We build paint cells for small metal and plastic parts. We need a floor-mounted, explosion-proof, six-axis painting robot to carry the spray gun.

1. Payload is 5 kg at the tool flange. Reach is 727 mm from the shoulder axis to the wrist centre.
2. The flange must survive a downward load of 150 N.
3. Joint speeds, from the base outward, are 350, 350, 400, 450, 450 and 720°/s.
4. The base swings at least ±150°, the forearm rolls ±170° and the wrist bends ±120°.
5. Repeatability is ±0.1 mm.
6. Duty is stroke after stroke over two shifts. Pauses at full stretch are short.
7. The robot works in solvent vapour and must be certifiable for Zone 1 under IEC 60079.
8. No cable may hang outside the arm between base and wrist, where dried paint would fall from it onto the work. Outer surfaces are wiped with thinner.
9. Every axis must hold its position when power fails.
10. The arm weighs at most 65 kg without its control cabinet, so that our small hoist can place it.
11. Our pedestal has four M10 threads on 204 × 190 mm, centred on the base axis. It also has two 8 mm pins, 112 mm in front of that axis and 128 mm apart.
12. The gun bracket fits ISO 9409-1-31.5-4-M5. Our paint valve block, with four M6 screws on 52 × 60 mm, rides on the arm near the elbow.
13. The cabinet stands outside the booth and gives 200 V to the servo motors. Clean, dry compressed air is available.
14. We expect to take 400 robots a year.

The maker assembles and machines in its own works. It can call on foundries, forges, sheet-metal shops, moulders, extruders, gear cutters, platers and board assemblers, and on the usual trade suppliers of drives, bearings and fittings.

---

**What the shoulder has to hold**

I start with the arm stretched out level, because that pose sizes everything behind it. The tool flange sits 72 mm beyond the wrist centre, so 5 kg acts at about 0.80 m: 5 × 9.81 × 0.80 = 39 N m. I estimate another 91 N m for the links and their motors, which makes 130 N m at J2. The 150 N load gives 120 N m there, or 211 N m with the links' weight.

**Keeping vapour away from six motors**

One way is a flameproof case round each motor. The two wrist motors ride about 0.59 m from the shoulder, and J2 will turn out to have 5 N m to spare. That is 0.9 kg for both cases together, which is too little. I make the whole arm one hollow body instead, purge it with air and keep it above booth pressure. Ordinary servos and all cables then run inside, which also settles the loose cables.

The price is sealing. Every opening gets a screwed cover on an FKM gasket, and every joint an outer lip seal that keeps paint and thinner off the reducer. A relief valve opens at 0.1 bar and should hold the body below 0.15 bar. At that pressure the large arm cover sees 15 kPa × 0.062 m² = 930 N, or 78 N on each of its twelve M5 screws.

**A fork, with drive on one side and cables on the other**

A one-sided lower arm would be simpler. Its cheek would stand about 80 mm off the centre plane, so one reducer bearing would take all the tilt, and the harness would share the reducer's spinning bore. I use a fork. The far cheek is bolted to the reducer's output. The near cheek turns on a hollow trunnion in a 60 × 78 mm ball bearing, and the harness passes through that trunnion in an acetal liner with a 43 mm bore. Even if all 37 kg beyond the shoulder hung on that bearing at 3 g, it would carry 1.1 kN against a rating of 11.4 kN.

The turret head is 124 mm wide and the J2 motor is 146 mm long, so the motor cannot lie in the head. It lies across the lower arm, beside the J3 motor, and both drive by belts under the far cover.

The links are 320 mm and 400 mm, with the forearm axis 70 mm above the elbow axis. That offset lets the J4 motor lie wholly above the elbow's 68 mm radius barrel.

**Drives, axis by axis**

All reducers are strain wave units, chosen for low backlash and because they carry their own output bearings. I take 70% efficiency through each gear train.

- **J1:** A motor on the axis would block the harness, so a 400 W motor stands beside it in the base and drives a hollow size 32 unit by a 1:1 belt. The joint is rated at 71 N m, with a peak of 250. I estimate 7 kg m² at full stretch, so 350°/s (6.1 rad/s) takes 7 × 6.1 / 250 = 0.17 s, before the drive's own inertia.
- **J2:** With a 1:1 belt, 600 W gives 1.91 × 81 × 0.7 = 108 N m, which is too little. A 24:30 belt lifts that to 135 N m, inside the reducer's 153. The motor then runs at 5,906 rpm of its 6,000. Peak torque is 304 N m.
- **J3:** The forearm, wrist and payload need about 46 N m by estimate. A 400 W motor and a size 25 unit give 63.
- **J4 and J5:** The payload asks 5 × 9.81 × 0.072 = 3.5 N m of each. With 100 W motors they are rated at 16 and 15 N m. J4 is driven by 25:40 spur gears round a central cable way, J5 by a belt.
- **J6:** A belt, a cross shaft through the wrist's bend axis and a mitre pair drive a size 14 unit, rated at 7 N m. Bending the wrist also turns this gear train, so the controller must add one motor degree for each degree of J5.

For the structure I check the twelve M3 screws that hold the forearm, on a 40 mm circle. The 150 N load acts 337 mm away: 4 × 51 N m / (12 × 0.040 m) = 420 N on the worst screw, before the forearm's own weight. A class 12.9 M3 has a proof load near 4.9 kN.

**Stops that can be replaced**

J1 to J3 have hard stops 1° beyond their range, with urethane between the metal parts. At peak torque the urethane bears about 16, 30 and 19 MPa. For J1 that is 250 N m / 0.086 m / (12 × 15 mm). A runaway at full speed will crush the urethane and bend the J1 pin. Both can be replaced, but the J1 stop stays open. Even bent, the pin must stop the loaded arm from full speed at full stretch, or ½ × 7 × 6.1² = 130 J, plus the energy of its spinning drive. If a sum of its bending or a test shows otherwise, it must be thicker.

**Castings, plates and turned parts**

At 400 a year the housings are sand castings in A356, heat-treated and resin-sealed. Sand cores can form the closed rooms and side ports that a steel die could not release. The process asks for at least 1.5° of draft, walls of 6 to 9 mm in the housings and 4 to 4.5 mm in the covers, and machined pads wherever something seats. Aluminium also keeps the mass down.

Flat metal parts are laser-cut. Flanges, shafts and trunnions are turned from C45, and the J4 gears are case-hardened 16MnCr5. No lip runs on a casting: J1's runs on a hardened stainless ring in the base, and J4's on a bought wear sleeve.

I buy the motors, reducers, belts, pulleys, mitre gears, bearings, seals, glands and air fittings.

**Harness and air**

A 14 mm power cable and a 12 mm signal cable enter through glands at the rear and end on separate boards, so 200 V shares no board with the encoder circuits. A potted, intrinsically safe battery keeps the encoders' turn counts when the power is off.

Inside, the wires lie loose in a braided sleeve, clamped on both sides of each joint they cross. A 380 mm loop takes J1's 170°, which is 447° per metre. A 340 mm loop takes J4's 190°, or 559° per metre. Robot cables are often rated for 360° or less, so both loops need a twist-life test, and more length if they fail. Two 3 mm tubes bring purge air to the lower arm and the forearm, and it sweeps back past the motors. I expect about 40 l/min from 1 bar, to be tested.

**Putting it together**

The J1 reducer goes into the turret, which is set on the base and tightened from below. The shoulder barrel is filled next. The fork slides over the head, and a drive flange and a trunnion tie the two together. The elbow, with its own barrel already filled, then goes into the fork's other end and is tied in the same way. Each belt motor slides on a slotted plate. Its belt is looped on slack and tensioned by pulling the motor.

J4's carrier and the forearm are built on the bench. The wrist follows, then the harness, and the covers close last. The wrist harness unplugs under the near arm cover. The J1 motor and belt are changed from below, so that job means lifting the robot off its pedestal.

**Check against the brief**

- **Payload:** to be tested. With the load at the flange and no valve block fitted, I estimate 130 of J2's 135 N m. The margin is thin. A gun centred 100 mm further out adds 4.9 N m and uses it up, and so would a valve block of about 1.4 kg. Acceleration there comes out of the peak torque, so long dwells at full stretch must be avoided. The buyer must tell me the block's weight and the gun's centre; beyond 135 N m J2 needs a stronger motor, within the reducer's 153.
- **Reach:** missed by 0.9 mm. 320 + √(400² + 70²) = 726.1 mm. A forearm 1 mm longer gives 727.1 mm.
- **150 N load:** to be tested. J2's peak covers the 211 N m and the forearm screws have room, but I have not worked through every casting, the screws' preload or the tilt on the J4 reducer's bearing. All three must be done before release.
- **Speeds:** J1 to J5 are geared for them, at 4,725, 5,906, 5,400, 6,000 and 6,000 motor rpm. The motors' torque at those speeds must still be checked on their curves. J6 reaches 720°/s with the wrist's bend still. With J5 turning against it at full speed it would need 6,075 rpm, so it misses by about 1%. A motor pulley of 32 teeth instead of 30 cuts that to 5,695 rpm, at no loss of rated torque; the controller then adds 0.94 motor degree, not one, for each degree of J5.
- **Ranges:** met, at ±170°, ±190° and ±135°. J4 to J6 have no hard stops and rely on the controller. A J4 runaway would tear the harness, so that joint needs a stop.
- **Repeatability:** to be tested.
- **Duty:** to be tested, with J2's motor temperature first.
- **Zone 1:** to be tested and certified. The battery keeps the encoders live without purge, so that circuit must be proved safe too.
- **No outside cables:** met. The sunk screw heads in the covers will collect some overspray, and they need cleaning.
- **Thinner:** not shown. FKM swells in ketones and esters, so the buyer must name the thinner before I settle the rubber and the paint.
- **Holding without power:** every motor has a brake. J2's must hold at least 130 / (81 × 1.25) = 1.3 N m, to be tested. If it slips, the arm drops on someone, so the brake must be rated 1.3 times higher, at 1.7 N m, plus the gun's and valve block's share.
- **Mass:** not shown. The design figure is 57 kg, and my sum of the links comes to about 59. That is close to 65 for an estimate, so the first arm must be weighed.
- **Pedestal, tool flange and valve block:** met, at 204 × 190 mm with pins 112 mm forward and 128 mm apart, a 31.5 mm circle, and 52 × 60 mm.
- **Supplies:** met for the 200 V motors; air flow to be tested.
- **Volume:** the processes suit 400 a year. Not costed.

One weak spot remains. The thick bosses of the covers and the elbow housing may hold small shrinkage voids, so I will section first castings.

**A shoulder that may sag, a pin that may give**

None of these changes is in the model that follows. J2's brake and motor, the J1 pin, J4's missing stop, the forearm's length and the J6 pulley hold up its release, and so do the open checks for the 150 N load.

design.py (build123d, millimetres) builds the pieces and their assembly, and ends with product, the parts list, where each made piece names the folder of its shop programs. Its other words: bodies: what moves as one, the first standing still; joins: how the copies of a body hold; joints: a tree, each at 0 in the pose drawn; couples: gears, screws, belts and cables; order: each copy with the way it comes from, and how far; show: about six seconds of the product at work; stands: false if it is held, hung or bolted down; mounted: what a wall, door or bench holds; yearly: how many are made in a year; spec: the ratings, loads, sizes and flows of such a product; drives: what moves each axis; tools: tool points with their payload; harnesses: wires and cables with their ends, holds and runs, cut to length. Part 1 of 5:

FILE: design.py
import math
from collections import defaultdict, namedtuple
from contextlib import contextmanager
from functools import cache

from build123d import *


Holes = namedtuple("Holes", "spots out d depth kind pitch", defaults=("drill", 0))  # kind: drill, flat, ream or tap
Seat = namedtuple("Seat", "at out steps")  # a stepped bore: (diameter, depth) from its mouth inward
Turned = namedtuple("Turned", "start outside inside grooves mouth", defaults=((), (), 0))  # (diameter, end) along z; grooves: (diameter, start); mouth: a special chamfer inside
Cover = namedtuple("Cover", "height edge wall screw seat counterbore boss pulls", defaults=((),))  # pulls: blind threads for a handle
Reducer = namedtuple("Reducer", "od flange pcd n screw body depth face low bore shaft out out_pcd out_n out_screw hub in_pcd in_screw")
Motor = namedtuple("Motor", "side pilot pcd screw angles shaft shaft_length flange stator brake length")
Pulley = namedtuple("Pulley", "pitch teeth bore flange hub screw_at")
Tooth = namedtuple("Tooth", "line depth mouth root back belt face cheek hub")
Bearing = namedtuple("Bearing", "d od width balls")
Seal = namedtuple("Seal", "d od width")
SnapRing = namedtuple("SnapRing", "thick width gap groove groove_width")
Hub = namedtuple("Hub", "spigot flange pcd n")
Notch = namedtuple("Notch", "frame length width depth")  # a milled slot: along the frame's x, down from its origin
Stop = namedtuple("Stop", "r angle pin groove")
Fitting = namedtuple("Fitting", "thread stud flats height bore tube")
X, Y, Z = Vector(1, 0, 0), Vector(0, 1, 0), Vector(0, 0, 1)
UP = (Align.CENTER, Align.CENTER, Align.MIN)
FLIP = Rot(180, 0, 0)
CENTRE = [(0, 0)]


def polar(r, angle, centre=(0, 0)):
    return centre[0] + r * math.cos(math.radians(angle)), centre[1] + r * math.sin(math.radians(angle))


def circle(d, n, start=0):
    return [polar(d / 2, start + 360 * k / n) for k in range(n)]


def corners(x, y):
    return [(x, y), (-x, y), (-x, -y), (x, -y)]


def mirrored(*points):
    return [*points, *((x, -y, *rest) for x, y, *rest in points[::-1])]


def flipped(spots):
    """The same spots, seen from the other side."""
    return [(x, -y) for x, y in spots]


def point(frame, x=0, y=0, z=0):
    return (frame * Pos(x, y, z)).position


def way(frame, direction=Z):
    return point(frame, *direction) - frame.position


def holes(frame, spots, *sizes):
    """A hole pattern on a face; the frame's z points out of the metal."""
    return Holes([point(frame, *spot) for spot in spots], way(frame), *sizes)


def seat(frame, *steps):
    return Seat(frame.position, way(frame), steps)


def mark(frame, angle, r, depth, length=6):
    """A zero mark: a notch from a radius outward, cut from the face that the frame lies on."""
    return Notch(frame * Rot(0, 0, angle) * Pos(r + MARK_WIDTH / 2, 0, 0), length, MARK_WIDTH, depth)


# ---- Axes and pose
J2_HEIGHT = 410
ARM_LENGTH = 320
ELBOW_OFFSET = 70
FORE_LENGTH = 400
FLANGE_LENGTH = 72
POSE = {"J1": 0, "J2": -61, "J3": 13, "J4": 38, "J5": -50, "J6": 0}  # from home: lower arm upright, forearm level
RANGE = {"J1": (-170, 170), "J2": (-120, 80), "J3": (-70, 90), "J4": (-190, 190), "J5": (-135, 135), "J6": (-360, 360)}
HEAD = Location(Plane((0, 0, J2_HEIGHT), -X, Y))
ARM = HEAD * Rot(0, 0, 90 + POSE["J2"])
AT_J3 = Pos(ARM_LENGTH, 0, 0)
ELBOW = ARM * AT_J3 * Rot(0, 0, POSE["J3"] - 90)
FORE = ELBOW * Pos(FORE_LENGTH, ELBOW_OFFSET, 0) * Rot(POSE["J4"], 0, 0)
WRIST = FORE * Rot(0, 0, POSE["J5"])
ALONG = Location(Plane.YZ)  # turns a piece's z onto a link's x

# ---- Common sizes
DRAFT = 1.5
LEAD_IN = 0.5
POINT_ANGLE = 140
PLAY = 0.04  # of a pilot, taken off the shaft
LASER_PLAY = 0.4  # of a belt motor's pilot in its laser-cut plate
PRESS, CAST_PRESS = 0.01, 0.02  # of a bearing: in a steel seat, and in an aluminium seat
SLIDE = 0.02  # of a g6 journal in a floating bearing
INPUT_PRESS, INPUT_SLIDE, INPUT_FLOAT = 0.005, 0.01, 0.5  # an input bearing sits on a k5 journal and floats in an H7 bore, clear of its floor
GASKET, GASKET_GAP = 1, 0.8  # free and squeezed
CORD, GROOVE_DEPTH, GROOVE_WIDTH = 2, 1.5, 3  # O-rings
PITCH = {3: 0.5, 4: 0.7, 5: 0.8, 6: 1, 8: 1.25}
CLEAR = {3: 3.4, 4: 4.5, 5: 5.5, 6: 6.6}
CAP_HEAD = {3: (5.5, 2.5), 4: (7, 3), 5: (8.5, 4), 6: (10, 5), 8: (13, 6)}  # ISO 4762: head, key
BUTTON_HEAD = {4: (7.6, 2.2, 2.5), 5: (9.5, 2.75, 3), 6: (10.5, 3.3, 4)}  # ISO 7380: head, height, key
WASHER = {3: (7, 0.5), 4: (9, 0.8), 5: (10, 1), 6: (12, 1.6)}  # ISO 7089
DOWEL_LENGTH = {3: 8, 4: 12}
DOWEL_FLOAT = 1  # each way along its slot
PLUG_HEAD, PLUG_THREAD = (10, 4), 7  # M5 grease plugs
# Each axis has two zero marks that line up at home; they find the motor's turn, and its encoder the angle within that turn
MARK_WIDTH, MARK_DEPTH = 4, 1.2
MARK_ANGLE = {"J1": 169, "J2": -78, "J3": 95, "J4": -72}  # on the base, the turret, the elbow and the J4 carrier

# ---- Bought drive units
SIZE_32 = Reducer(od=147, flange=11, pcd=132, n=12, screw=5, body=115, depth=32.5, face=25, low=-39.5, bore=36, shaft=44, out=97, out_pcd=72, out_n=12, out_screw=5, hub=54, in_pcd=45, in_screw=4)
SIZE_25 = Reducer(od=115, flange=9, pcd=102, n=12, screw=4, body=90, depth=27.5, face=21, low=-33.5, bore=29, shaft=35, out=76, out_pcd=57, out_n=12, out_screw=4, hub=42, in_pcd=35.5, in_screw=3)
SIZE_17 = Reducer(od=84, flange=7, pcd=74, n=12, screw=3, body=64, depth=28.5, face=20, low=-35.5, bore=19, shaft=24, out=54, out_pcd=40, out_n=12, out_screw=3, hub=32, in_pcd=25.5, in_screw=3)
FLAT_17 = Reducer(od=66, flange=4, pcd=60, n=8, screw=3, body=53, depth=0, face=23, low=-21, bore=0, shaft=8, out=44, out_pcd=27, out_n=8, out_screw=4, hub=0, in_pcd=0, in_screw=0)
SIZE_14 = Reducer(od=65, flange=6, pcd=58, n=6, screw=3, body=48, depth=24, face=11, low=-39, bore=0, shaft=6, out=34, out_pcd=13.5, out_n=6, out_screw=3, hub=0, in_pcd=0, in_screw=0)
OUTPUT_FOOT, OUTPUT_PROUD, PILOT_DEPTH, PILOT_RING, INPUT_THREAD, UNIT_GAP = 2.4, 4, 3, 10, 4.5, 0.4
SERVO_400 = Motor(side=60, pilot=50, pcd=70, screw=5, angles=(45, 135, 225, 315), shaft=14, shaft_length=30, flange=7, stator=66, brake=94, length=118)
SERVO_600 = SERVO_400._replace(stator=94, brake=122, length=146)
SERVO_100 = Motor(side=40, pilot=30, pcd=46, screw=4, angles=(135, 315), shaft=8, shaft_length=25, flange=6, stator=46, brake=74, length=98)
MOTOR_PILOT, ENCODER_STUB = 2.5, 10
POWER_SOCKET, ENCODER_SOCKET = (10.3, 7.3, 6.5), (10.4, 4.6, 3.5)  # room for Micro-Fit 2x3 and JST GH 7
SOCKET_WALL, SOCKET_LENGTH, SOCKET_MOUTH = 1.2, 10, 4
KEY, KEY_LENGTH, KEY_DEPTH, KEY_START, KEYWAY_PLAY = 5, 20, 3, 1, 0.3  # DIN 6885 A, on 14 mm shafts
FLAT = 0.5  # under a set screw
HTD = {5: Tooth(line=0.57, depth=2.16, mouth=3.25, root=2, back=1.17, belt=15, face=17, cheek=1.5, hub=8),
       3: Tooth(line=0.38, depth=1.28, mouth=2, root=1.2, back=0.8, belt=9, face=10.3, cheek=1.2, hub=7.5)}
PULLEY_24, PULLEY_30, PULLEY_40, PULLEY_WRIST = Pulley(5, 24, 14, 42, 28, 5), Pulley(5, 30, 14, 51, 33, 5), Pulley(5, 40, 14, 68, 38, 4), Pulley(3, 30, 8, 32, 20, 4)
# The driven pulleys have no flanges, so that a slack belt slides on; in the arms their set screws stand above the rim of the tray
PULLEY_J1, PLAIN_ARM, PLAIN_WRIST = Pulley(5, 40, 32, 0, 48, 4), Pulley(5, 30, 14, 0, 33, 16), Pulley(3, 30, 8, 0, 20, 14)
BELTS = {"J1": (350, PULLEY_40, PULLEY_J1), "J2": (405, PULLEY_24, PLAIN_ARM), "J3": (425, PULLEY_30, PLAIN_ARM),
         "J5": (435, PULLEY_WRIST, PLAIN_WRIST), "J6": (318, PULLEY_WRIST, PLAIN_WRIST)}  # length, motor pulley, driven pulley
MITRE_MODULE, MITRE_TEETH, MITRE_FACE, MITRE_BACK, MITRE_HUB, MITRE_SCREW_AT = 1, 20, 4.5, 20, 16, 16
ARM_BEARING, WRIST_BEARING = Bearing(60, 78, 10, 28), Bearing(30, 42, 7, 22)
ARM_SNAP_RING = SnapRing(thick=1.5, width=2.3, gap=8, groove=79.2, groove_width=1.6)  # SB 78, of flat wire: it bears on the outer ring alone
WRIST_SHIM = (37, 47, 0.5)  # DIN 988: it lies under the wrist seal and keeps the bearing in its seat
INPUT_BEARING, CROSS_BEARING = Bearing(15, 28, 7, 0), Bearing(8, 16, 5, 0)  # 6902 and 688
ARM_SEAL, WRIST_SEAL, FLANGE_SEAL = Seal(60, 72, 8), Seal(30, 47, 7), Seal(40, 47, 4)
CROSS_SEAL, SLEEVE_SEAL = Seal(CROSS_BEARING.d, 14, 4), Seal(17, 23, 3)  # they keep the grease with the mitre gears and the J4 gears
# Outer lip seals keep paint mist and thinner off the reducers
OUTER_SEALS = {"J1": Seal(197, 204, 3), "J2": Seal(SIZE_32.out, 112, 6), "J3": Seal(SIZE_25.out, 88, 6), "J4": Seal(85, 93, 5), "J5": Seal(FLAT_17.body, 60, 4)}
LIP_PRELOAD = 0.8  # of the axial lip at J1, whose seat strays by 0.5 at most


def dowel_spot(unit, side=1):
    """The dowel that clocks a link on a reducer's output; side -1 gives it as the link sees it."""
    return polar(unit.out_pcd / 2 if unit.bore else unit.out / 2 - 4, side * 180 / unit.out_n)


def dowel_slot(face, unit):
    """The pilot alone centres a link on a large reducer, so its dowel stands in a radial slot, H7 across"""
    radial = Location(Plane((0, 0, 0), dowel_spot(unit, -1), Z))
    return Notch(face * radial * Pos(unit.out_pcd / 2 - DOWEL_FLOAT, 0, 0), length=2 * DOWEL_FLOAT, width=4, depth=7)


def motor_spots(motor, centre=(0, 0)):
    return [polar(motor.pcd / 2, angle, centre) for angle in motor.angles]


# ---- Cable clamps
CLIP_WIDTH, CLIP_BAND, CLIP_LINER, CLIP_TAIL = 12, 0.8, 1.5, 6
BRACKET_SHEET, BRACKET_WIDTH, BRACKET_FOOT, BRACKET_TIP = 5, 22, 30, 8
BRACKET_HOLES = [(23, -5.5), (23, 5.5)]
SHORT_LEG, LONG_LEG, EARTH_HOLE = 34, 62, 18
TRUNK, MIDDLE, BRANCH = 13, 10, 8  # clip sizes: to the arm motors, to the J4 motor, to the wrist motors
RING_TAG = 0.8


def clip_lift(d):
    return d / 2 + CLIP_LINER + CLIP_BAND


def clip_reach(d):
    return d / 4 + 10.5


def on_leg(height, across=Y):
    return Location(Plane((0, 0, height), across, -X))


def leg_holes(leg):
    """For the clip, and on the short bracket for an earth screw."""
    return holes(on_leg(0, Z), [(leg, 0)] + [(EARTH_HOLE, 0)] * (leg == SHORT_LEG), 5, BRACKET_SHEET + 2, "tap")


# ---- Base
FOOT_WIDTH, FOOT_LENGTH, FOOT_CORNER, FOOT_EDGE = 245, 257, 9, 3
FOOT_DATUM, FOOT_DATUM_WIDTH = 126, 44
FOOT_THICK = 16  # on the parting; the draft takes it to 13 at the edges
DRUM_R, DRUM_TOP, DECK_R, DECK = 122, 194, 109, 205
BASE_WALL, BASE_BLEND, DECK_UNDER = 9, 5, 193
FOOT_BLEND = 4
PORT_WIDTH, PORT_HEIGHT, PORT_CORNER, PORT_Z = 176, 136, 16, 113
NEAR_PORT, FAR_PORT, REAR_PORT = 123, 144, 164
REAR_WIDTH, REAR_HEIGHT, REAR_Z = 150, 158, 103
PORT_RIM, PORT_FLANGE, PORT_PLATE = 18, 16, 5
PORT_BOSS_D, PORT_BOSS, ENTRY_PLATE = 15, 19, 12  # they keep the tapped holes blind
PORT_SCREWS = [*corners(78, 50), (78, 0), (-78, 0), (0, 58), (0, -58)]
PORT_JACKS = [(-11, 58), (11, -58)]  # threads for pushing the plate off its gasket
REAR_SCREWS = [*corners(65, 61), (65, 0), (-65, 0), (0, 69), (0, -69)]
PORT_PADS, PORT_PAD_D, PORT_PAD_TOP = [(-60, -113), (60, -113), (-76, 116), (76, 116), (138, -58), (138, 58)], 15, 187
NEAR_FACE = Location(Plane((0, -NEAR_PORT, PORT_Z), X, -Y))
FAR_FACE = Location(Plane((0, FAR_PORT, PORT_Z), -X, Y))
REAR_FACE = Location(Plane((REAR_PORT, 0, REAR_Z), Y, X))
RATING_PLATE, RATING_AT = (76, 100, 0.5), (-30, 0)
FLOOR_OPENING, FLOOR_RING, FLOOR_RECESS, FLOOR_PLATE_D, FLOOR_PLATE = 184, 24, 7, 216, 3
FLOOR_FACE, FLOOR_SCREWS = Pos(0, 0, FLOOR_RECESS) * FLIP, circle(200, 8, 22.5)
ANCHORS, FOOT_DOWELS = corners(102, 95), [(-112, 64), (-112, -64)]  # four M10 bolts with washers and two 8 mm pins
BOLT_SEAT_Z, ANCHOR_SEAT_D, SPOT_FACE_D = 12, 22, 18
JACKS, JACK_SCREW, JACK_NUT = corners(116, 112), (8, 20, 13, 5.3), 4  # ISO 4017: thread, length, flats, head; ISO 4035: height; they lift the foot by up to 4
EARTH_LUG, EARTH_LUG_D, EARTH_LUG_TOP = (119, -85), 14, 21
J1_OUTPUT, J1_SCREW_FACE, J1_PAD_D = DECK - PILOT_DEPTH, 189, 90
J1_UNIT = Pos(0, 0, J1_OUTPUT + SIZE_32.face) * FLIP
J1_MOTOR_AT, J1_PULLEY_Z, MOTOR_PLATE = (-75, 0), 152, 5
POST_D, MOTOR_POSTS_Z, SHELF_Z = 17, 150, 138
MOTOR_POSTS, SHELF_POSTS, EARTH_POST = mirrored((-57, 44), (-30, 62)), mirrored((57, 44), (30, 62)), (10, -71)
J1_PLATE = mirrored((-106, 28, 4), (-38, 71, 4), (-20, 71, 4), (-20, 50, 4), (-38, 34, 6))
SHELF, SHELF_SHEET, SHELF_HOLE = mirrored((-24, 54, 5), (8, 56, 5), (22, 70, 5), (38, 70, 5), (70, 48, 5)), 4, 23.3
SHELF_EARTHS = [(14, -40), (-8, -40), (28, 22)]  # for the bonds to the power board, the turret and the encoder board
SLOT = 4  # belt adjustment
BATTERY_AT, BATTERY, BATTERY_EARS, BATTERY_EAR = (54, 0), (22, 52, 20), [(0, -31), (0, 31)], 2
BATTERY_PLACE = Pos(*BATTERY_AT, SHELF_Z - SHELF_SHEET) * FLIP
# The urethane buffers of J1 to J3 bear their drives' peak torque; a runaway crushes them and bends the J1 pin, and these are then replaced
STOP_PIN, STOP_PRESS, STOP_BOSS_D, BASE_PIN, BASE_PIN_DEPTH = 12, 0.03, 26, 45, 25
J1_STOP_R, STOP_SLEEVE_D, STOP_SLEEVE_BORE = 86, 17, 11.6
TRACK_BORE, TRACK_D, TRACK_SHEET, TRACK_PLAY = 192, 211, 1, 0.6  # a hard stainless ring for the J1 lip, flush in the deck
TRACK_GROOVE = (TRACK_BORE - TRACK_PLAY, TRACK_D + TRACK_PLAY)
BASE_CLIP_AT = (4, 60)  # the harness hangs in a U between the J1 axis and this clip
BASE_BRACKET = Pos(*BASE_CLIP_AT, SHELF_Z - SHELF_SHEET) * FLIP * Rot(0, 0, 90) * Pos(clip_lift(TRUNK), clip_reach(TRUNK), 0)
GLANDS, SUPPLY_AT, EXHAUST_AT, RELIEF_AT = [(0, -21), (0, 35)], (30, 0), (-30, 0), (-34, -32)  # glands: power, signal
GLAND_THREAD, SUPPLY_THREAD, EXHAUST_THREAD = (25, 1.5), (9.728, 0.907), (13.157, 1.337)  # M25 x 1.5, G1/8 and G1/4
GLAND_AF, GLAND_HEIGHT, GLAND_NECK, GLAND_SEAL, GLAND_BORE = 29, 27, 8, 21, 18
SUPPLY_UNION = Fitting(SUPPLY_THREAD, stud=6, flats=14, height=21, bore=6, tube=8)
EXHAUST_UNION = Fitting(EXHAUST_THREAD, stud=7, flats=17, height=24, bore=7.5, tube=10)
RELIEF_VALVE, RELIEF_VENT = Fitting(EXHAUST_THREAD, stud=9, flats=17, height=30, bore=7.5, tube=0), 4
PURGE_TUBE, PURGE_BORE, PURGE_PORTS, PURGE_SOCKET = 3, 2, [(5, 0), (-5, 0)], (10, 12)  # socket: outside diameter, depth
PURGE_BRANCH = Fitting(SUPPLY_THREAD, stud=5, flats=14, height=28, bore=5, tube=PURGE_TUBE)  # screws into the supply hole from inside
POWER_CABLE, SIGNAL_CABLE = 14, 12
BOARD, BOARD_CORNER, BOARD_HOLES, BOARD_HOLE, BOARDS = (104, 54, 1.6), 4, corners(47, 22), 4.3, [(0, -31), (0, 31)]
STANDOFF, STANDOFF_AF, STANDOFF_STUD, STANDOFF_THREAD = 60, 7, 6, 8
STANDOFFS = [(x, y + centre) for _, centre in BOARDS for x, y in BOARD_HOLES]
ENTRY = REAR_FACE * Pos(0, 0, GASKET_GAP)
BOARD_PLANE = ENTRY * Pos(0, 0, -STANDOFF - BOARD[2])
BASE_SEATS = {"J1 pilot": seat(Pos(0, 0, DECK), (SIZE_32.out, PILOT_DEPTH), (50, 20)),
              "floor recess": seat(FLIP, (FLOOR_PLATE_D + 2, FLOOR_RECESS))}
BASE_HOLES = {"floor plate": holes(FLOOR_FACE, FLOOR_SCREWS, 5, 10, "tap"),
              "anchors": holes(FLIP, ANCHORS, 12, FOOT_THICK + 3),
              "foot dowels": holes(FLIP, FOOT_DOWELS, 8, 9, "ream"),
              "jack screws": holes(FLIP, JACKS, 8, FOOT_THICK + 1, "tap"),
              "earth lug": holes(Pos(*EARTH_LUG) * FLIP, [(0, 0)], 6, EARTH_LUG_TOP + 5, "tap"),
              "earth seat": holes(Pos(0, 0, EARTH_LUG_TOP + 3), [EARTH_LUG], SPOT_FACE_D, 3, "flat"),
              "anchor seats": holes(Pos(0, 0, FOOT_THICK), ANCHORS, ANCHOR_SEAT_D, FOOT_THICK - BOLT_SEAT_Z, "flat"),
              "jack seats": holes(Pos(0, 0, FOOT_THICK), JACKS, SPOT_FACE_D, FOOT_THICK - BOLT_SEAT_Z, "flat"),
              "J1 output": holes(Pos(0, 0, J1_OUTPUT), circle(SIZE_32.out_pcd, SIZE_32.out_n), CLEAR[5], 17),
              "stop pin": holes(Pos(0, 0, DECK), [(J1_STOP_R, 0)], STOP_PIN - STOP_PRESS, BASE_PIN_DEPTH, "ream"),
              "motor posts": holes(Pos(0, 0, MOTOR_POSTS_Z) * FLIP, MOTOR_POSTS, 5, 12, "tap"),
              "shelf posts": holes(Pos(0, 0, SHELF_Z) * FLIP, flipped([*SHELF_POSTS, EARTH_POST]), 5, 12, "tap"),
              "near port": holes(NEAR_FACE, PORT_SCREWS, 6, 12, "tap"),
              "far port": holes(FAR_FACE, PORT_SCREWS, 6, 12, "tap"),
              "rear port": holes(REAR_FACE, REAR_SCREWS, 6, 12, "tap")}
J1_DOWEL_SLOT = dowel_slot(Pos(0, 0, J1_OUTPUT), SIZE_32)
BASE_MARK = mark(Pos(0, 0, DECK), MARK_ANGLE["J1"], DECK_R - 1.5, 7, 14)

# ---- Shoulder and elbow joints share these
BARREL = 62  # half width of turret head and elbow barrel
OUTPUT_Z, BEARING_Z, BARREL_HUB_R, BARREL_HUB_Z, BARREL_WALL_Z = 60, 44, 47, 40, 42
STOPS = {"J2": Stop(r=57, angle=20, pin=16, groove=18), "J3": Stop(r=54, angle=160, pin=12, groove=14)}  # a pin in the near cheek runs in a groove of the barrel
STOP_DEPTH, STOP_PAD, ARM_PIN, STOP_BOSS_Z, STOP_BOSS_WALL, OVERTRAVEL = 14, 12, 40, 89, 7, 1
PAD_THICK = 4  # a crescent that lines the end of the groove and cradles the pin
STOP_PIN_THREADS = {16: (8, 16), 12: (6, 12)}  # ISO 8735: thread and depth; they face the tray, and a screw and a spacer draw the pins out
SEAL_RING_PLAY, SEAL_RING_SEATS = 0.1, {"J2": 55, "J3": 56}  # the reducers' own screws hold these rings, and their heads stay open
ARM_BEARING_SEAT = ARM_BEARING.od - CAST_PRESS
# The seats of support bearing and seal are bored through the reducer's seat, in its set-up
SUPPORT_SEAT, SUPPORT_SEAL_SEAT = (ARM_BEARING_SEAT, BEARING_Z + ARM_BEARING.width - BARREL_HUB_Z), (ARM_SEAL.od, BARREL - BARREL_HUB_Z + 1)
PAD_OFFSET = {joint: PAD_THICK - (stop.groove - stop.pin) / 2 for joint, stop in STOPS.items()}  # between the centres of its back and its hollow
PAD_ANGLE = {joint: OVERTRAVEL + math.degrees(2 * math.asin(PAD_OFFSET[joint] / 2 / stop.r)) for joint, stop in STOPS.items()}
PADS = {"J2": (STOPS["J2"].angle + 90 + RANGE["J2"][0] - PAD_ANGLE["J2"], STOPS["J2"].angle + 90 + RANGE["J2"][1] + PAD_ANGLE["J2"]),
        "J3": (STOPS["J3"].angle + 90 - RANGE["J3"][1] - PAD_ANGLE["J3"], STOPS["J3"].angle + 90 - RANGE["J3"][0] + PAD_ANGLE["J3"])}

# ---- Turret
SKIRT_Z = DECK + 1.5
SKIRT = [(106, 245, 22), (74, 284, 8), (50, 288)]
# height, front, rear, half length of the flat, half width, corner radius
NECK = [(245, 97, 78, 38, 69, 20), (275, 93, 78, 38, 69, 20), (302, 86, 78, 39, 69, 20), (330, 82, 79, 44, 69, 16), (357, 81, 80, 60, 67, 9), (384, 81, 81, 74, 65, 4), (J2_HEIGHT, 81, 81, 78, 65, 3)]
TURRET_WALL, NECK_BLEND, HEAD_FACE_D = 7, 12, 164
NECK_FLAT, NECK_FLAT_Z, NECK_FLAT_WIDTH, NECK_FLAT_CORNER = 67.5, 300, 60, 5
SKIRT_BORE, TURRET_FLOOR, HEAD_RING_Z, HEAD_RING_R = 196, 243, 19, 82
HAUNCH = [(HEAD_RING_R - 4, 44), (HEAD_FACE_D / 2 + 18, BARREL + 2)]  # carries the neck's wall past the milled faces of the head
J1_SEAT_D, J1_SEAT_PROUD = 150, 1
STOP_LUG, STOP_LUG_R, STOP_LUG_Z = 10, 76.5, 210  # cast onto the floor and the wall of the skirt
LEDGE_Z, LEDGE_THICK, LEDGE_START = 296, 12, 12
TURRET_BRACKET = Pos(-clip_lift(TRUNK), clip_reach(TRUNK) - 7.5, LEDGE_Z - BRACKET_SHEET) * Rot(0, 0, 180)
# A cover in the back of the neck; through its opening a hand reaches the harness clip and the earth screw
HATCH_FACE, HATCH_WIDTH, HATCH_HEIGHT, HATCH_CORNER = Pos(56, 0, 320) * ALONG, 104, 66, 15
HATCH_NOTCH, HATCH_RIM, HATCH_FLANGE, HATCH_SCREWS = HATCH_HEIGHT + 2, 5.5, 13, corners(43, 24)
TURRET_COVER = Cover(height=19, edge=13, wall=4, screw=4, seat=8, counterbore=8, boss=5.5)
J2_UNIT = HEAD * Pos(0, 0, OUTPUT_Z - SIZE_32.face)
SKIRT_FACE = Pos(0, 0, SKIRT_Z) * FLIP
TURRET_SEATS = {"J1 seal": seat(SKIRT_FACE, (OUTER_SEALS["J1"].od, OUTER_SEALS["J1"].width)),
                "J1 reducer": seat(J1_UNIT, (SIZE_32.body, TURRET_FLOOR - J1_UNIT.position.Z + 1)),
                "J2 reducer": seat(HEAD * Pos(0, 0, BARREL), (SIZE_32.od + 1, BARREL - OUTPUT_Z + SIZE_32.face), (SIZE_32.body, BARREL - HEAD_RING_Z + 1)),
                "J2 bearing": seat(HEAD * Pos(0, 0, -BARREL_HUB_Z), SUPPORT_SEAT),
                "J2 seal": seat(HEAD * FLIP * Pos(0, 0, BARREL), SUPPORT_SEAL_SEAT)}
TURRET_HOLES = {"J1 reducer": holes(J1_UNIT, circle(SIZE_32.pcd, SIZE_32.n), 5, 11, "tap"),
                "bracket": holes(TURRET_BRACKET * Pos(0, 0, BRACKET_SHEET) * FLIP, BRACKET_HOLES, 4, LEDGE_THICK + 2, "tap"),
                "J2 reducer": holes(J2_UNIT, circle(SIZE_32.pcd, SIZE_32.n), 5, 11, "tap"),
                "cover": holes(HATCH_FACE, HATCH_SCREWS, 4, 9, "tap")}
TURRET_MARKS = {"J1": mark(SKIRT_FACE, -MARK_ANGLE["J1"], SKIRT[0][0] - MARK_DEPTH, 8),
                "J2": mark(HEAD * FLIP * Pos(0, 0, NECK_FLAT), -MARK_ANGLE["J2"], HEAD_FACE_D / 2 - 6, 2, 10)}

# ---- Lower arm: x from J2 to J3, y toward its arched back, z toward the drive side
SHOULDER_R, ELBOW_R, BACK_R, BELLY_R = 77, 69, 303, 195
ARM_RIM, CHEEK, CHEEK_HUB, CHEEK_EDGE, FORK_ROOT = 97, 71, 64, 5, 6
SHOULDER_GAP = [(-150, -150), (190, -150), (81, 29, 30), (56, 200), (-150, 200)]
ELBOW_GAP = [(238, 200), (238, 0, 60), (252, -150), (450, -150), (450, 200)]
# Two gussets on the belly side of the near cheek: their outlines at the cheek, and where they run out under the rim
GUSSETS = [([(102, -22), (76, -69, 5), (34, -58)], [(96, -20), (62, -46, 5), (34, -56)]),
           ([(344, -54), (323, -85, 5), (309, -85, 5), (284, -48)], [(338, -54), (326, -66, 5), (308, -64, 5), (290, -50)])]
GUSSET_END, GUSSET_EDGE = 94, 1.5
ARM_WALL, TRAY_FLOOR, ARM_DECK = 7, 77, 79
ARM_TUNNEL = [(117, -10, 8), (88, 34, 20), (78, 118, 10), (155, 129, 100), (231, 116, 10), (231, -14, 10), (168, -9, 100)]
ARM_COVER = Cover(height=23, edge=22, wall=4.5, screw=5, seat=9, counterbore=12, boss=7, pulls=(polar(ELBOW_R - 10, 29, (ARM_LENGTH, 0)),))
COVER_BEAD, COVER_STEP, ARM_SCREW_INSET = 4, 1.5, 11
PULL_SEAT_D, PULL_SEAT = 7, 11


def arc_centre(from_j2, from_j3):
    x = (from_j2**2 - from_j3**2 + ARM_LENGTH**2) / (2 * ARM_LENGTH)
    return x, -math.sqrt(from_j2**2 - x**2)


def belt_span(joint):
    """The distance between the pulleys that a joint's belt gives."""
    length, driver, driven = BELTS[joint]
    span = (length - driver.pitch * (driver.teeth + driven.teeth) / 2) / 2
    return span - (driver.pitch * (driven.teeth - driver.teeth) / math.tau) ** 2 / (2 * span)


BACK, BELLY = arc_centre(BACK_R - SHOULDER_R, BACK_R - ELBOW_R), arc_centre(BELLY_R + SHOULDER_R, BELLY_R + ELBOW_R)
ARM_SCREWS = [*(polar(BACK_R - ARM_SCREW_INSET, a, BACK) for a in (62, 78, 95, 113, 130)),
              *(polar(SHOULDER_R - ARM_SCREW_INSET, a) for a in (183, 279)),
              *(polar(BELLY_R + ARM_SCREW_INSET, a, BELLY) for a in (112, 85, 60)),
              *(polar(ELBOW_R - ARM_SCREW_INSET, a, (ARM_LENGTH, 0)) for a in (-53, 41))]
# The near cheek is cast lowest; ribs in the foot of its rim feed its screw bosses and the shoulder's gusset from the web
ARM_FEED_RIB = 8
ARM_FEED_RIBS = [(BACK, BACK_R - ARM_WALL, -1, [(62, 75), (105, 113)]), (BELLY, BELLY_R + ARM_WALL, 1, [(60, 72), (103, 118)])]  # centre, radius, side of the tray, angles
ARM_MOTOR_Y, ARM_PULLEY_Z, HUB_FLANGE, HUB_GROOVE_Z = 60, 86, 6, 66
J2_MOTOR_AT = (math.sqrt(belt_span("J2") ** 2 - ARM_MOTOR_Y**2), ARM_MOTOR_Y)
J3_MOTOR_AT = (ARM_LENGTH - math.sqrt(belt_span("J3") ** 2 - ARM_MOTOR_Y**2), ARM_MOTOR_Y)
ARM_PLATE, ARM_PLATE_SLOTS, PLATE_PAD_D = mirrored((-33, 33, 4), (-27, 52, 4), (27, 52, 4), (33, 33, 4)), corners(17, 43), 16
ARM_PLATE_THICK, ARM_PLATE_SLOT, PLATE_LAND = 8, 6, (42, 18)  # the plates lead the motors' heat through two lands, with thermal paste, into the casting
PLATE_LANDS = [(x, y + side * ARM_PLATE_SLOTS[0][1]) for x, y in (J2_MOTOR_AT, J3_MOTOR_AT) for side in (1, -1)]
BAY_NOZZLE_AT = (0, 37)  # blows through the J3 plate into the belt bay
MOTOR_WINDOW = [(-33, -33, 5), (33, -33, 5), (33, 33, 5), (8, 33, 2), (8, 43, 3), (-8, 43, 3), (-8, 33, 2), (-33, 33, 5)]
TIE_BAR_X, TIE_BAR = 170, 10  # between the two windows to the motor plugs
PLUG_WINDOWS = [[(start, 30, 8), (end, 30, 8), (end, 108, 12), (start, 108, 12)] for start, end in ((92, TIE_BAR_X - TIE_BAR / 2), (TIE_BAR_X + TIE_BAR / 2, 223))]
ARM_STOPS = {joint: Pos(*polar(STOPS[joint].r, STOPS[joint].angle, (x, 0)), -STOP_BOSS_Z) for joint, x in (("J2", 0), ("J3", ARM_LENGTH))}
J2_HUB, J3_HUB, TRUNNION_HUB = Hub(86, 112, 100, 12), Hub(70, 96, 84, 8), Hub(64, 90, 78, 6)
DRIVE_FACE = Pos(0, 0, OUTPUT_Z) * FLIP  # where a drive flange lies on its reducer's output
ARM_HUBS = {"J2 drive flange": (Pos(0, 0, ARM_DECK), J2_HUB), "J3 drive flange": (AT_J3 * Pos(0, 0, ARM_DECK), J3_HUB),
            "J2 trunnion": (FLIP * Pos(0, 0, ARM_DECK), TRUNNION_HUB), "J3 trunnion": (AT_J3 * FLIP * Pos(0, 0, ARM_DECK), TRUNNION_HUB)}
CLIP_PAD_Z = 85  # high enough to keep the clips' threads blind
ARM_CLIPS = [Pos(x, 1, -CLIP_PAD_Z) * FLIP * Rot(0, 0, 90) for x in (98, 226)]  # at their screws
ARM_EARTHS = [Pos(x, 72, -ARM_DECK) * FLIP * Rot(0, 0, 90) for x in (83, 232)]
BELLY_HOLE = Location(Plane((BELLY[0], BELLY[1] + BELLY_R - 1, -60), X, -Y))  # for a hose clip
ARM_SEATS = {name: seat(frame, (hub.spigot, ARM_DECK - CHEEK_HUB + 1)) for name, (frame, hub) in ARM_HUBS.items()}
ARM_HOLES = {**{name: holes(frame, circle(hub.pcd, hub.n), 5, 10, "tap") for name, (frame, hub) in ARM_HUBS.items()},
             "far cover": holes(Pos(0, 0, ARM_RIM), ARM_SCREWS, 5, 12, "tap"),
             "near cover": Holes([Vector(x, y, -ARM_RIM) for x, y in ARM_SCREWS], -Z, 5, 12, "tap"),
             "J2 motor plate": holes(Pos(*J2_MOTOR_AT, ARM_DECK), ARM_PLATE_SLOTS, 5, 12, "tap"),
             "J3 motor plate": holes(Pos(*J3_MOTOR_AT, ARM_DECK), ARM_PLATE_SLOTS, 5, 12, "tap"),
             "clips": Holes([clip.position for clip in ARM_CLIPS], -Z, 5, 9, "tap"),
             "earths": Holes([earth.position for earth in ARM_EARTHS], -Z, 5, 10, "tap"),
             "hose clip": holes(BELLY_HOLE, CENTRE, 4, 6, "tap"),
             **{f"{joint} stop pin": holes(frame * FLIP, CENTRE, STOPS[joint].pin - STOP_PRESS, STOP_BOSS_Z - CHEEK_HUB + 1, "ream") for joint, frame in ARM_STOPS.items()}}
ARM_MARKS = [mark(FLIP * Pos(0, 0, ARM_RIM), 90 - MARK_ANGLE["J2"], SHOULDER_R - MARK_DEPTH, 24),
             mark(AT_J3 * FLIP * Pos(0, 0, ARM_RIM), 90 - MARK_ANGLE["J3"], ELBOW_R - MARK_DEPTH, 24)]

# ---- Elbow: x along the forearm, y toward the J4 axis
BARREL_R, BOX_HALF, BOX_FRONT, BOX_TOP, BOX_BOTTOM, BOX_EDGE, ELBOW_BLEND = 68, 54, 70, 124, 16, 14, 2
BOX_REAR, REAR_ANGLE, LID_MIDDLE, LID_LENGTH = 72, 155, 55, 96
LID_FACE = Location(Plane((*polar(BOX_REAR, REAR_ANGLE), 0), (*polar(1, REAR_ANGLE - 90), 0), (*polar(1, REAR_ANGLE), 0))) * Pos(LID_MIDDLE, 0, 0)
LID_SCREWS = [*corners(39, 45), (-15, 48), (-15, -48)]
ELBOW_COVER = Cover(height=23, edge=13, wall=4, screw=4, seat=8, counterbore=8, boss=5.5)
VALVE_BOSSES, VALVE_BOSS_D = corners(26, 30), 16
VALVE_FACE = Location(Plane((18, 130, 0), X, Y))
MARK_PAD, MARK_PAD_R, MARK_PAD_HEIGHT = (24, 30, 3), 72, 1.5  # under the J3 zero mark
ELBOW_WALL, LID_RIM, FRONT_WALL, ELBOW_RING_Z, ELBOW_RING_R = 6, 6.5, 14, 24, 65
J4_FACE = Pos(BOX_FRONT, ELBOW_OFFSET, 0) * ALONG
CARRIER_SCREWS, CARRIER_LUG, CARRIER_FLANGE, CARRIER_RING_D, CARRIER_RING = corners(42, 42), 7, 6, 106, 12
CARRIER_SPIGOT_D, CARRIER_SPIGOT, CARRIER_NOSE_D, CARRIER_NOSE, CARRIER_GROOVE_Z = 100, 11, OUTER_SEALS["J4"].d, 45, -7
WEAR_SLEEVE, WEAR_SLEEVE_WALL, WEAR_SLEEVE_PRESS = 10, 0.28, 0.08  # the J4 lip runs on it
NOSE_STEP = CARRIER_RING + WEAR_SLEEVE + 1  # beyond its seat the nose is no larger than the reducer
CARRIER_PORTS = {name: Rot(0, 0, angle) * Pos(CARRIER_RING_D / 2 - 1.5, 0, CARRIER_RING / 2) * ALONG for name, angle in (("grease inlet", 90), ("grease outlet", 180))}
J4_MODULE, J4_PINION_TEETH, J4_GEAR_TEETH, J4_BACKLASH = 1, 25, 40, 0.06
J4_MOTOR_ANGLE = 45
J4_MOTOR_AT = polar(J4_MODULE * (J4_PINION_TEETH + J4_GEAR_TEETH) / 2, J4_MOTOR_ANGLE)
SMALL_PLATE, J4_PLATE_SCREWS, J4_PLATE_HOLE = 4, [polar(42, angle) for angle in (-15, 105, 185, 265)], SLEEVE_SEAL.d + 2
J4_MOTOR_Z, J4_PINION_Z, PINION_SCREW_Z = -CARRIER_SPIGOT - SMALL_PLATE, -10, 3.5
J4_PLATE_ROOM = 1.5  # behind the motor plate, so that the carrier seats on its flange alone
J4_DOWELS = [polar(41, angle) for angle in (-55, 145)]  # with the bored motor seat they fix the gears' centres
CLIP_POST_AT, CLIP_POST, CLIP_POST_AF, J4_EARTH = (-22, -28), 80, 8, (10, -25)  # on the J4 motor plate
J4_PLATE_THREADS = [*motor_spots(SERVO_100, J4_MOTOR_AT), CLIP_POST_AT, J4_EARTH]
J3_UNIT = Pos(0, 0, OUTPUT_Z - SIZE_25.face)
ELBOW_SEATS = {"J3 reducer": seat(Pos(0, 0, BARREL), (SIZE_25.od + 1, BARREL - OUTPUT_Z + SIZE_25.face), (SIZE_25.body, BARREL - ELBOW_RING_Z + 1)),
               "J3 bearing": seat(Pos(0, 0, -BARREL_HUB_Z), SUPPORT_SEAT),
               "J3 seal": seat(FLIP * Pos(0, 0, BARREL), SUPPORT_SEAL_SEAT),
               "J4 carrier": seat(J4_FACE, (CARRIER_SPIGOT_D, J4_PLATE_ROOM - J4_MOTOR_Z))}
ELBOW_HOLES = {"J3 reducer": holes(J3_UNIT, circle(SIZE_25.pcd, SIZE_25.n), 4, 9, "tap"),
               "J4 carrier": holes(J4_FACE, CARRIER_SCREWS, 5, 10, "tap"),
               "cover": holes(LID_FACE, LID_SCREWS, 4, 9, "tap"),
               "valve bosses": holes(VALVE_FACE, VALVE_BOSSES, 6, 7, "tap")}
CARRIER_SEATS = {"J4 reducer": seat(Pos(0, 0, CARRIER_NOSE), (SIZE_17.body, CARRIER_NOSE + CARRIER_SPIGOT + 1))}
CARRIER_HOLES = {"J4 reducer": holes(Pos(0, 0, CARRIER_NOSE), circle(SIZE_17.pcd, SIZE_17.n), 3, 7, "tap"),
                 "spot faces": holes(Pos(0, 0, CARRIER_RING), CARRIER_SCREWS, 10, CARRIER_RING - CARRIER_FLANGE, "flat"),
                 "lugs": holes(FLIP, CARRIER_SCREWS, CLEAR[5], CARRIER_RING),
                 "motor plate": holes(Pos(0, 0, -CARRIER_SPIGOT) * FLIP, flipped(J4_PLATE_SCREWS), 4, 10, "tap"),
                 "dowels": holes(Pos(0, 0, -CARRIER_SPIGOT) * FLIP, flipped(J4_DOWELS), 3, 5, "ream"),
                 "screw tips": holes(Pos(0, 0, -CARRIER_SPIGOT) * FLIP, flipped(spot for spot in J4_PLATE_THREADS if math.hypot(*spot) > SIZE_17.body / 2), CLEAR[5], 2.5),
                 "pinion": holes(Pos(*J4_MOTOR_AT, -CARRIER_SPIGOT) * FLIP, [(0, 0)], 29, 19.5, "flat"),
                 "motor shaft": holes(Pos(*J4_MOTOR_AT, -CARRIER_SPIGOT) * FLIP, [(0, 0)], 12, 23, "flat"),
                 **{f"{name} seat": holes(port * Pos(0, 0, 3), CENTRE, PLUG_HEAD[0] + 0.5, 3, "flat") for name, port in CARRIER_PORTS.items()},
                 **{f"{name} way": holes(port, CENTRE, 5 - PITCH[5], (CARRIER_RING_D - SIZE_17.body) / 2) for name, port in CARRIER_PORTS.items()},
                 **{name: holes(port, CENTRE, 5, PLUG_THREAD + 2, "tap") for name, port in CARRIER_PORTS.items()}}
ELBOW_MARK = mark(FLIP * Pos(0, 0, BOX_HALF + MARK_PAD_HEIGHT + 1), -MARK_ANGLE["J3"], BARREL_R + 1, 2.5)
CARRIER_MARK = mark(FLIP, -MARK_ANGLE["J4"], CARRIER_RING_D / 2 - MARK_DEPTH, CARRIER_RING + 0.5, 4)

# ---- Forearm: its origin is the wrist centre
FORE_R, FORE_REAR, FORE_CORNER, FORE_RIM, FORE_DRAFT = 49, 293, 36, 57, 3
FORE_CHEEK, FORE_FORK, FORE_FORK_ROOT, FORE_EDGE = 37.5, 75, 24, 3
FORE_NECK_D, FORE_NECK_END = 100, BOX_FRONT + CARRIER_RING + 1 - FORE_LENGTH
FORE_SCREWS = [*((x, y) for x in (-259, -164, -69) for y in (-40, 40)), *(polar(40, a) for a in (-46, 0, 46))]
FORE_COVER = Cover(height=21, edge=24, wall=4, screw=4, seat=6, counterbore=10, boss=6, pulls=((-248, 40),))
FORE_WALL, FORE_FLOOR, FORE_DECK, WRIST_SEAT, LUG_Z = 6, 43, 44, 45, 34
J4_OUTPUT = BOX_FRONT + CARRIER_NOSE + SIZE_17.face - FORE_LENGTH
J4_FLOOR, J4_PAD_D, J4_PAD, NECK_BORE, J4_SLEEVE_SEAT, COLLAR_RING, COLLAR_PLAY = 11, 50, 2, 89, 18, 22, 0.2
FORK_WALL, WRIST_PULLEY_Z = 8, 50
# A driver reaches the J4 output screws through the root of the fork; a plate on a gasket closes the hole
ACCESS_FACE, ACCESS_D, ACCESS_SCREWS = Pos(-FORE_FORK - 1.5, 0, 0) * ALONG, 47, corners(27, 17)
ACCESS_PLATE, ACCESS_SHEET, ACCESS_BOSS_D, ACCESS_BOSS = (66, 55, 8), 3, 11, 13
ACCESS_POCKET, ACCESS_POCKET_DEPTH = (ACCESS_PLATE[0] + 1, ACCESS_PLATE[1] + 1, ACCESS_PLATE[2]), 8
J5_MOTOR = Pos(-belt_span("J5"), 0, FORE_DECK)
J6_MOTOR = Pos(-belt_span("J6"), 0, -FORE_DECK) * Rot(0, 180, 0)
WRIST_PLATE, WRIST_PLATE_SLOTS, LUG_WIDTH, LUG_START = (50, 66), corners(16, 26.5), 14, 21.5
FORE_FEED_RIB = 4  # along each wall; it feeds the J6 motor's lugs, which are cast lowest, from the root of the fork
NOZZLE_AT, NOZZLE_AF, NOZZLE_HEIGHT = (0, 26), 8, 16  # one purge tube ends here
BRIDGE_X, BRIDGE_WIDTH = -233, 14  # a bar across the far opening, for the clip and the earth screw
FORE_CLIP, FORE_EARTH = Pos(BRIDGE_X, -2, FORE_DECK) * Rot(0, 0, 180), Pos(BRIDGE_X, 32, FORE_DECK)
J5_UNIT = Pos(0, 0, WRIST_SEAT + FLAT_17.flange) * FLIP
NECK_FACE, NECK_DEPTH = Pos(FORE_NECK_END, 0, 0) * ALONG * FLIP, J4_OUTPUT - FORE_NECK_END
FORE_SEATS = {"J4 pilot": seat(NECK_FACE, (OUTER_SEALS["J4"].od, OUTER_SEALS["J4"].width), (NECK_BORE, NECK_DEPTH - PILOT_DEPTH), (SIZE_17.out, NECK_DEPTH), (COLLAR_RING + 2 * CORD + 0.5, NECK_DEPTH + GROOVE_DEPTH - COLLAR_PLAY)),
              "J5 reducer": seat(Pos(0, 0, WRIST_SEAT), (FLAT_17.body, WRIST_SEAT - FORE_CHEEK + 1)),
              "wrist trunnion": seat(FLIP * Pos(0, 0, WRIST_SEAT), (FLAT_17.body, WRIST_SEAT - FORE_CHEEK + 1)),
              "access": seat(ACCESS_FACE, (ACCESS_D, FORK_WALL))}

FORE_HOLES = {"J4 output": holes(NECK_FACE * Pos(0, 0, -NECK_DEPTH), circle(SIZE_17.out_pcd, SIZE_17.out_n), CLEAR[3], J4_FLOOR + 1),
              "J4 dowel": holes(NECK_FACE * Pos(0, 0, -NECK_DEPTH), [dowel_spot(SIZE_17, -1)], 3, 5, "ream"),
              "sleeve": holes(NECK_FACE * Pos(0, 0, -NECK_DEPTH), [(0, 0)], J4_SLEEVE_SEAT, J4_FLOOR + 1, "ream"),
              "J5 reducer": holes(Pos(0, 0, WRIST_SEAT), circle(FLAT_17.pcd, FLAT_17.n), 3, WRIST_SEAT - FORE_CHEEK + 1, "tap"),
              "wrist trunnion": holes(FLIP * Pos(0, 0, WRIST_SEAT), circle(FLAT_17.pcd, FLAT_17.n), 3, WRIST_SEAT - FORE_CHEEK + 1, "tap"),
              "J5 motor plate": holes(J5_MOTOR, WRIST_PLATE_SLOTS, 4, FORE_DECK - LUG_Z + 2, "tap"),
              "J6 motor plate": holes(J6_MOTOR, WRIST_PLATE_SLOTS, 4, FORE_DECK - LUG_Z + 2, "tap"),
              "bridge": Holes([FORE_CLIP.position, FORE_EARTH.position], Z, 5, FORE_DECK - LUG_Z + 2, "tap"),
              "access plate": holes(ACCESS_FACE, ACCESS_SCREWS, 4, 7.5, "tap"),
              "far cover": holes(Pos(0, 0, FORE_RIM), FORE_SCREWS, 4, 9, "tap"),
              "near cover": holes(FLIP * Pos(0, 0, FORE_RIM), FORE_SCREWS, 4, 9, "tap")}
FORE_MARKS = {"J4": mark(NECK_FACE, -MARK_ANGLE["J4"], FORE_NECK_D / 2 - MARK_DEPTH, 14),
              "J5": mark(FLIP * Pos(0, 0, FORE_RIM), 0, FORE_R - MARK_DEPTH, FORE_RIM - FORE_CHEEK + 0.5)}

# ---- Wrist: x toward the flange
WRIST_R, WRIST_HALF, WRIST_NOSE, WRIST_NOSE_D, WRIST_BLEND = 34, 35.5, 48, 72, 3
WRIST_NECK = [(29, 0), (29, 31, 6), (WRIST_NOSE_D / 2, 38, 3)]
CAP_SHOULDER, CAP_END, CAP_BOSS_D, CAP_SEAM = 14, 18, 51, 0.2
WRIST_FLOOR_Z, WRIST_ROOM_D, WRIST_BEARING_Z = 18, 38, 20.5
J5_PILOT, J5_PILOT_HEIGHT, J5_RECESS = 14, 5, FLAT_17.out + 0.5  # the reducer's pilot enters a hole that is bored with the bearing seat
J6_UNIT = Pos(WRIST_NOSE, 0, 0) * ALONG * Rot(0, 0, 90)
J5_OUTPUT = WRIST_SEAT + FLAT_17.flange - FLAT_17.face
GREASE_PORT = Location(Plane((42, 34, 0), X, Y))
GREASE_WAY = Notch(J6_UNIT * Rot(0, 0, -90) * Pos(9, 0, 0), 13.5, 6, 27)  # leads from that port along the J6 reducer and behind it to the mitre gears
GREASE_OUTLET = Rot(0, 0, -90) * Pos(WRIST_R - 2, 0, 0) * ALONG  # opened while greasing
WRIST_BEARING_SEAT = WRIST_BEARING.od - CAST_PRESS
WRIST_SEATS = {"J5 output": seat(Pos(0, 0, WRIST_HALF), (OUTER_SEALS["J5"].od, OUTER_SEALS["J5"].width), (FLAT_17.body + 2, WRIST_HALF - J5_OUTPUT - PILOT_DEPTH), (J5_RECESS, WRIST_HALF - J5_OUTPUT)),
               "J5 bearing": seat(FLIP * Pos(0, 0, WRIST_HALF), (WRIST_SEAL.od, WRIST_SEAL.width + WRIST_SHIM[2]), (WRIST_BEARING_SEAT, WRIST_HALF - WRIST_BEARING_Z), (WRIST_ROOM_D, WRIST_HALF + WRIST_FLOOR_Z)),
               "J6 reducer": seat(J6_UNIT, (SIZE_14.body, SIZE_14.depth + 0.5), (26, WRIST_NOSE - 10))}
WRIST_HOLES = {"J5 output": holes(Pos(0, 0, J5_OUTPUT), circle(FLAT_17.out_pcd, FLAT_17.out_n), CLEAR[4], 11),
               "J5 dowel": holes(Pos(0, 0, J5_OUTPUT), [dowel_spot(FLAT_17, -1)], 3, 4.5, "ream"),
               "J5 pilot": holes(Pos(0, 0, WRIST_FLOOR_Z) * FLIP, CENTRE, J5_PILOT, J5_OUTPUT - WRIST_FLOOR_Z + 1),
               "J6 reducer": holes(J6_UNIT, circle(SIZE_14.pcd, SIZE_14.n), 3, 7, "tap"),
               "plug seat": holes(GREASE_PORT * Pos(0, 0, 3), [(0, 0)], PLUG_HEAD[0] + 0.5, 3, "flat"),
               "grease port": holes(GREASE_PORT, [(0, 0)], 5, 12, "tap"),
               "outlet seat": holes(GREASE_OUTLET * Pos(0, 0, 3), CENTRE, PLUG_HEAD[0] + 0.5, 3, "flat"),
               "grease outlet": holes(GREASE_OUTLET, CENTRE, 5, WRIST_R - WRIST_ROOM_D / 2, "tap")}
WRIST_MARK = mark(J6_UNIT, 180, WRIST_NOSE_D / 2 - MARK_DEPTH, 13)
CAP_MARK = mark(Pos(0, 0, CAP_SHOULDER), -90, CAP_BOSS_D / 2 + 1, MARK_DEPTH, 9)  # faces the tool flange's pin hole
# ISO 9409-1-31.5-4-M5
TOOL_PILOT, TOOL_RECESS, TOOL_PCD, TOOL_FLOOR = 40, 20, 31.5, 4
TOOL_FACE = FLANGE_LENGTH - WRIST_NOSE - SIZE_14.face

# ---- Turned pieces
INPUT_FLANGE, INPUT_PILOT, INPUT_SHANK, J1_SHAFT_BORE = 4, 6, 18, 25
SLEEVE_SCREWS, SLEEVE_FLANGE = circle(35, 3, 60), 4
TRUNNION_BORE, LINER_BORE, LINER_D, LINER_FLANGE, LINER_PLAY = 50, 43, 90, 7, 0.2
LINER_TOP, LINER_SCREWS = ARM_DECK + HUB_FLANGE + LINER_FLANGE, circle(TRUNNION_HUB.pcd, 2, 90)  # in the trunnion's jacking threads
GUARD_D, GUARD_FLANGE, GUARD_TUBE_D, GUARD_HEIGHT = 82, 4, 64, 20
GUARD_LID_D, GUARD_LID_THICK, GUARD_LID_PRESS = 59, 4, 0.07


def pulley_length(pulley):
    tooth = HTD[pulley.pitch]
    return tooth.hub + 2 * tooth.cheek + tooth.face


def input_shaft_profile(unit):
    deck = ARM_DECK - OUTPUT_Z + unit.face
    end = deck + ARM_PULLEY_Z - ARM_DECK
    return Turned(unit.low - INPUT_FLANGE, [(unit.hub, unit.low), (unit.bore - PLAY, unit.low + INPUT_PILOT), (INPUT_SHANK, deck + HUB_FLANGE - INPUT_BEARING.width),
                                            (INPUT_BEARING.d + INPUT_PRESS, end), (PULLEY_30.bore - PLAY / 2, end + pulley_length(PULLEY_30))])


def drive_flange_profile(unit, hub):
    top = ARM_DECK + HUB_FLANGE
    floor = top - INPUT_BEARING.width - INPUT_FLOAT
    return Turned(OUTPUT_Z - PILOT_DEPTH + LEAD_IN, [(unit.shaft + PILOT_RING - PLAY, OUTPUT_Z), (hub.spigot - PLAY, ARM_DECK), (hub.flange, top)],
                  [(unit.shaft + 2, top - INPUT_BEARING.width - 3), (INPUT_BEARING.od - 3, floor), (INPUT_BEARING.od + INPUT_SLIDE, top)], [(hub.spigot, HUB_GROOVE_Z)])


def drive_flange_holes(unit, hub):
    top, spots = Pos(0, 0, ARM_DECK + HUB_FLANGE), circle(unit.out_pcd, unit.out_n)
    length = ARM_DECK + HUB_FLANGE - OUTPUT_Z
    return {"counterbores": holes(top, spots, CAP_HEAD[unit.out_screw][0] + 1, length - OUTPUT_GRIP[unit.out_screw], "flat"),
            "output screws": holes(top, spots, CLEAR[unit.out_screw], length + 1),
            "arm screws": holes(top, circle(hub.pcd, hub.n), CLEAR[5], HUB_FLANGE + 1)}


def seal_ring_profile(joint, unit):
    foot, pocket = OUTPUT_Z - unit.face + unit.flange, unit.od + 1
    return Turned(foot, [(pocket - SEAL_RING_PLAY, BARREL)], [(unit.body + 1, OUTPUT_Z - OUTPUT_PROUD + UNIT_GAP), (OUTER_SEALS[joint].od, BARREL)], [(pocket, foot + GROOVE_WIDTH)])


def seal_ring_holes(joint, unit):
    top, spots = Pos(0, 0, BARREL), circle(unit.pcd, unit.n)
    return {"counterbores": holes(top, spots, WASHER[unit.screw][0] + 0.5, BARREL - SEAL_RING_SEATS[joint], "flat"),
            "reducer screws": holes(top, spots, CLEAR[unit.screw], BARREL - seal_ring_profile(joint, unit).start + 1),
            "pulling threads": holes(top, circle(unit.pcd, 2, 180 / unit.n), 4, 7, "tap")}


def pulling_thread(joint):
    return holes(FLIP, CENTRE, *STOP_PIN_THREADS[STOPS[joint].pin], "tap")


def input_holes(unit):
    return holes(Pos(0, 0, unit.low - INPUT_FLANGE) * FLIP, circle(unit.in_pcd, 6), CLEAR[unit.in_screw], INPUT_FLANGE + 0.5)


OUTPUT_GRIP = {5: 13, 4: 10.5}
J1_SHAFT_END = J1_UNIT.position.Z - J1_PULLEY_Z
J1_SHAFT = Turned(SIZE_32.low - INPUT_FLANGE, [(SIZE_32.hub, SIZE_32.low), (SIZE_32.bore - PLAY, SIZE_32.face), (SIZE_32.bore - 1, J1_SHAFT_END - pulley_length(PULLEY_J1)),
                                               (PULLEY_J1.bore - PLAY, J1_SHAFT_END)], [(J1_SHAFT_BORE, J1_SHAFT_END)])
J1_FLAT = (PULLEY_J1.bore, J1_SHAFT_END - pulley_length(PULLEY_J1) + 1, J1_SHAFT_END)
J1_SLEEVE = Turned(-SHELF_SHEET, [(23, 0), (44, SLEEVE_FLANGE), (23, 138)], [(20, 138)])  # its foot lines the hole in the shelf
J4_SLEEVE = Turned(-80, [(SLEEVE_SEAL.d, -PILOT_DEPTH), (33, -COLLAR_PLAY), (J4_SLEEVE_SEAT - 0.1, J4_FLOOR + 2)], [(14, J4_FLOOR + 2)])  # an O-ring in the forearm seals its collar and presses it on the reducer
TRUNNION = Turned(BEARING_Z, [(ARM_BEARING.d - SLIDE, BARREL + 1), (TRUNNION_HUB.spigot - PLAY, ARM_DECK), (TRUNNION_HUB.flange, ARM_DECK + HUB_FLANGE)],
                  [(TRUNNION_BORE, ARM_DECK + HUB_FLANGE)], [(TRUNNION_HUB.spigot, HUB_GROOVE_Z)])
# The liner keeps the harness off the trunnion's bore, its edges and its screw heads
LINER = Turned(BEARING_Z - 2, [(TRUNNION_BORE - LINER_PLAY, LINER_TOP - LINER_FLANGE), (LINER_D, LINER_TOP)], [(LINER_BORE, LINER_TOP)], mouth=2)
# The guard closes the spinning J2 input off from the harness; its lid goes in through the support bearing, after the input shaft
GUARD = Turned(0, [(GUARD_D, GUARD_FLANGE), (GUARD_TUBE_D, GUARD_HEIGHT)], [(SIZE_32.hub + 2, GUARD_HEIGHT - GUARD_LID_THICK), (GUARD_LID_D, GUARD_HEIGHT)], mouth=0.3)
GUARD_LID = Turned(GUARD_HEIGHT - GUARD_LID_THICK, [(GUARD_LID_D + GUARD_LID_PRESS, GUARD_HEIGHT)])
GUARD_FACE, GUARD_SCREWS = J2_UNIT * Pos(0, 0, -SIZE_32.depth) * FLIP, circle(73, 4, 45)
CROSS_BEARINGS_Z, CROSS_SEAL_Z, WRIST_GROOVE_Z = (22, 44), 33, 39.5
WRIST_TRUNNION = Turned(WRIST_BEARING_Z, [(WRIST_BEARING.d - SLIDE, FORE_CHEEK), (FLAT_17.body - PLAY, WRIST_SEAT), (FLAT_17.od, WRIST_SEAT + FLAT_17.flange)],
                        [(CROSS_BEARING.od - PRESS, CROSS_BEARINGS_Z[0] + CROSS_BEARING.width), (CROSS_SEAL.od, CROSS_SEAL_Z), (12, CROSS_BEARINGS_Z[1]),
                         (CROSS_BEARING.od - PRESS, WRIST_SEAT + FLAT_17.flange)], [(FLAT_17.body, WRIST_GROOVE_Z)], mouth=0.3)
CROSS_SHAFT = Turned(9, [(SIZE_14.shaft - PLAY / 2, MITRE_BACK), (10, CROSS_BEARINGS_Z[0]), (CROSS_BEARING.d, 70)])
CROSS_FLATS = [(SIZE_14.shaft, MITRE_BACK - 1, CROSS_SHAFT.start), (CROSS_BEARING.d, WRIST_PULLEY_Z + 1, CROSS_SHAFT.outside[-1][1])]
SHIM = (8, 10.5, 1)
BASE_STOP_PIN = Turned(0, [(STOP_PIN, BASE_PIN)])
J4_GEAR_WEB = 12
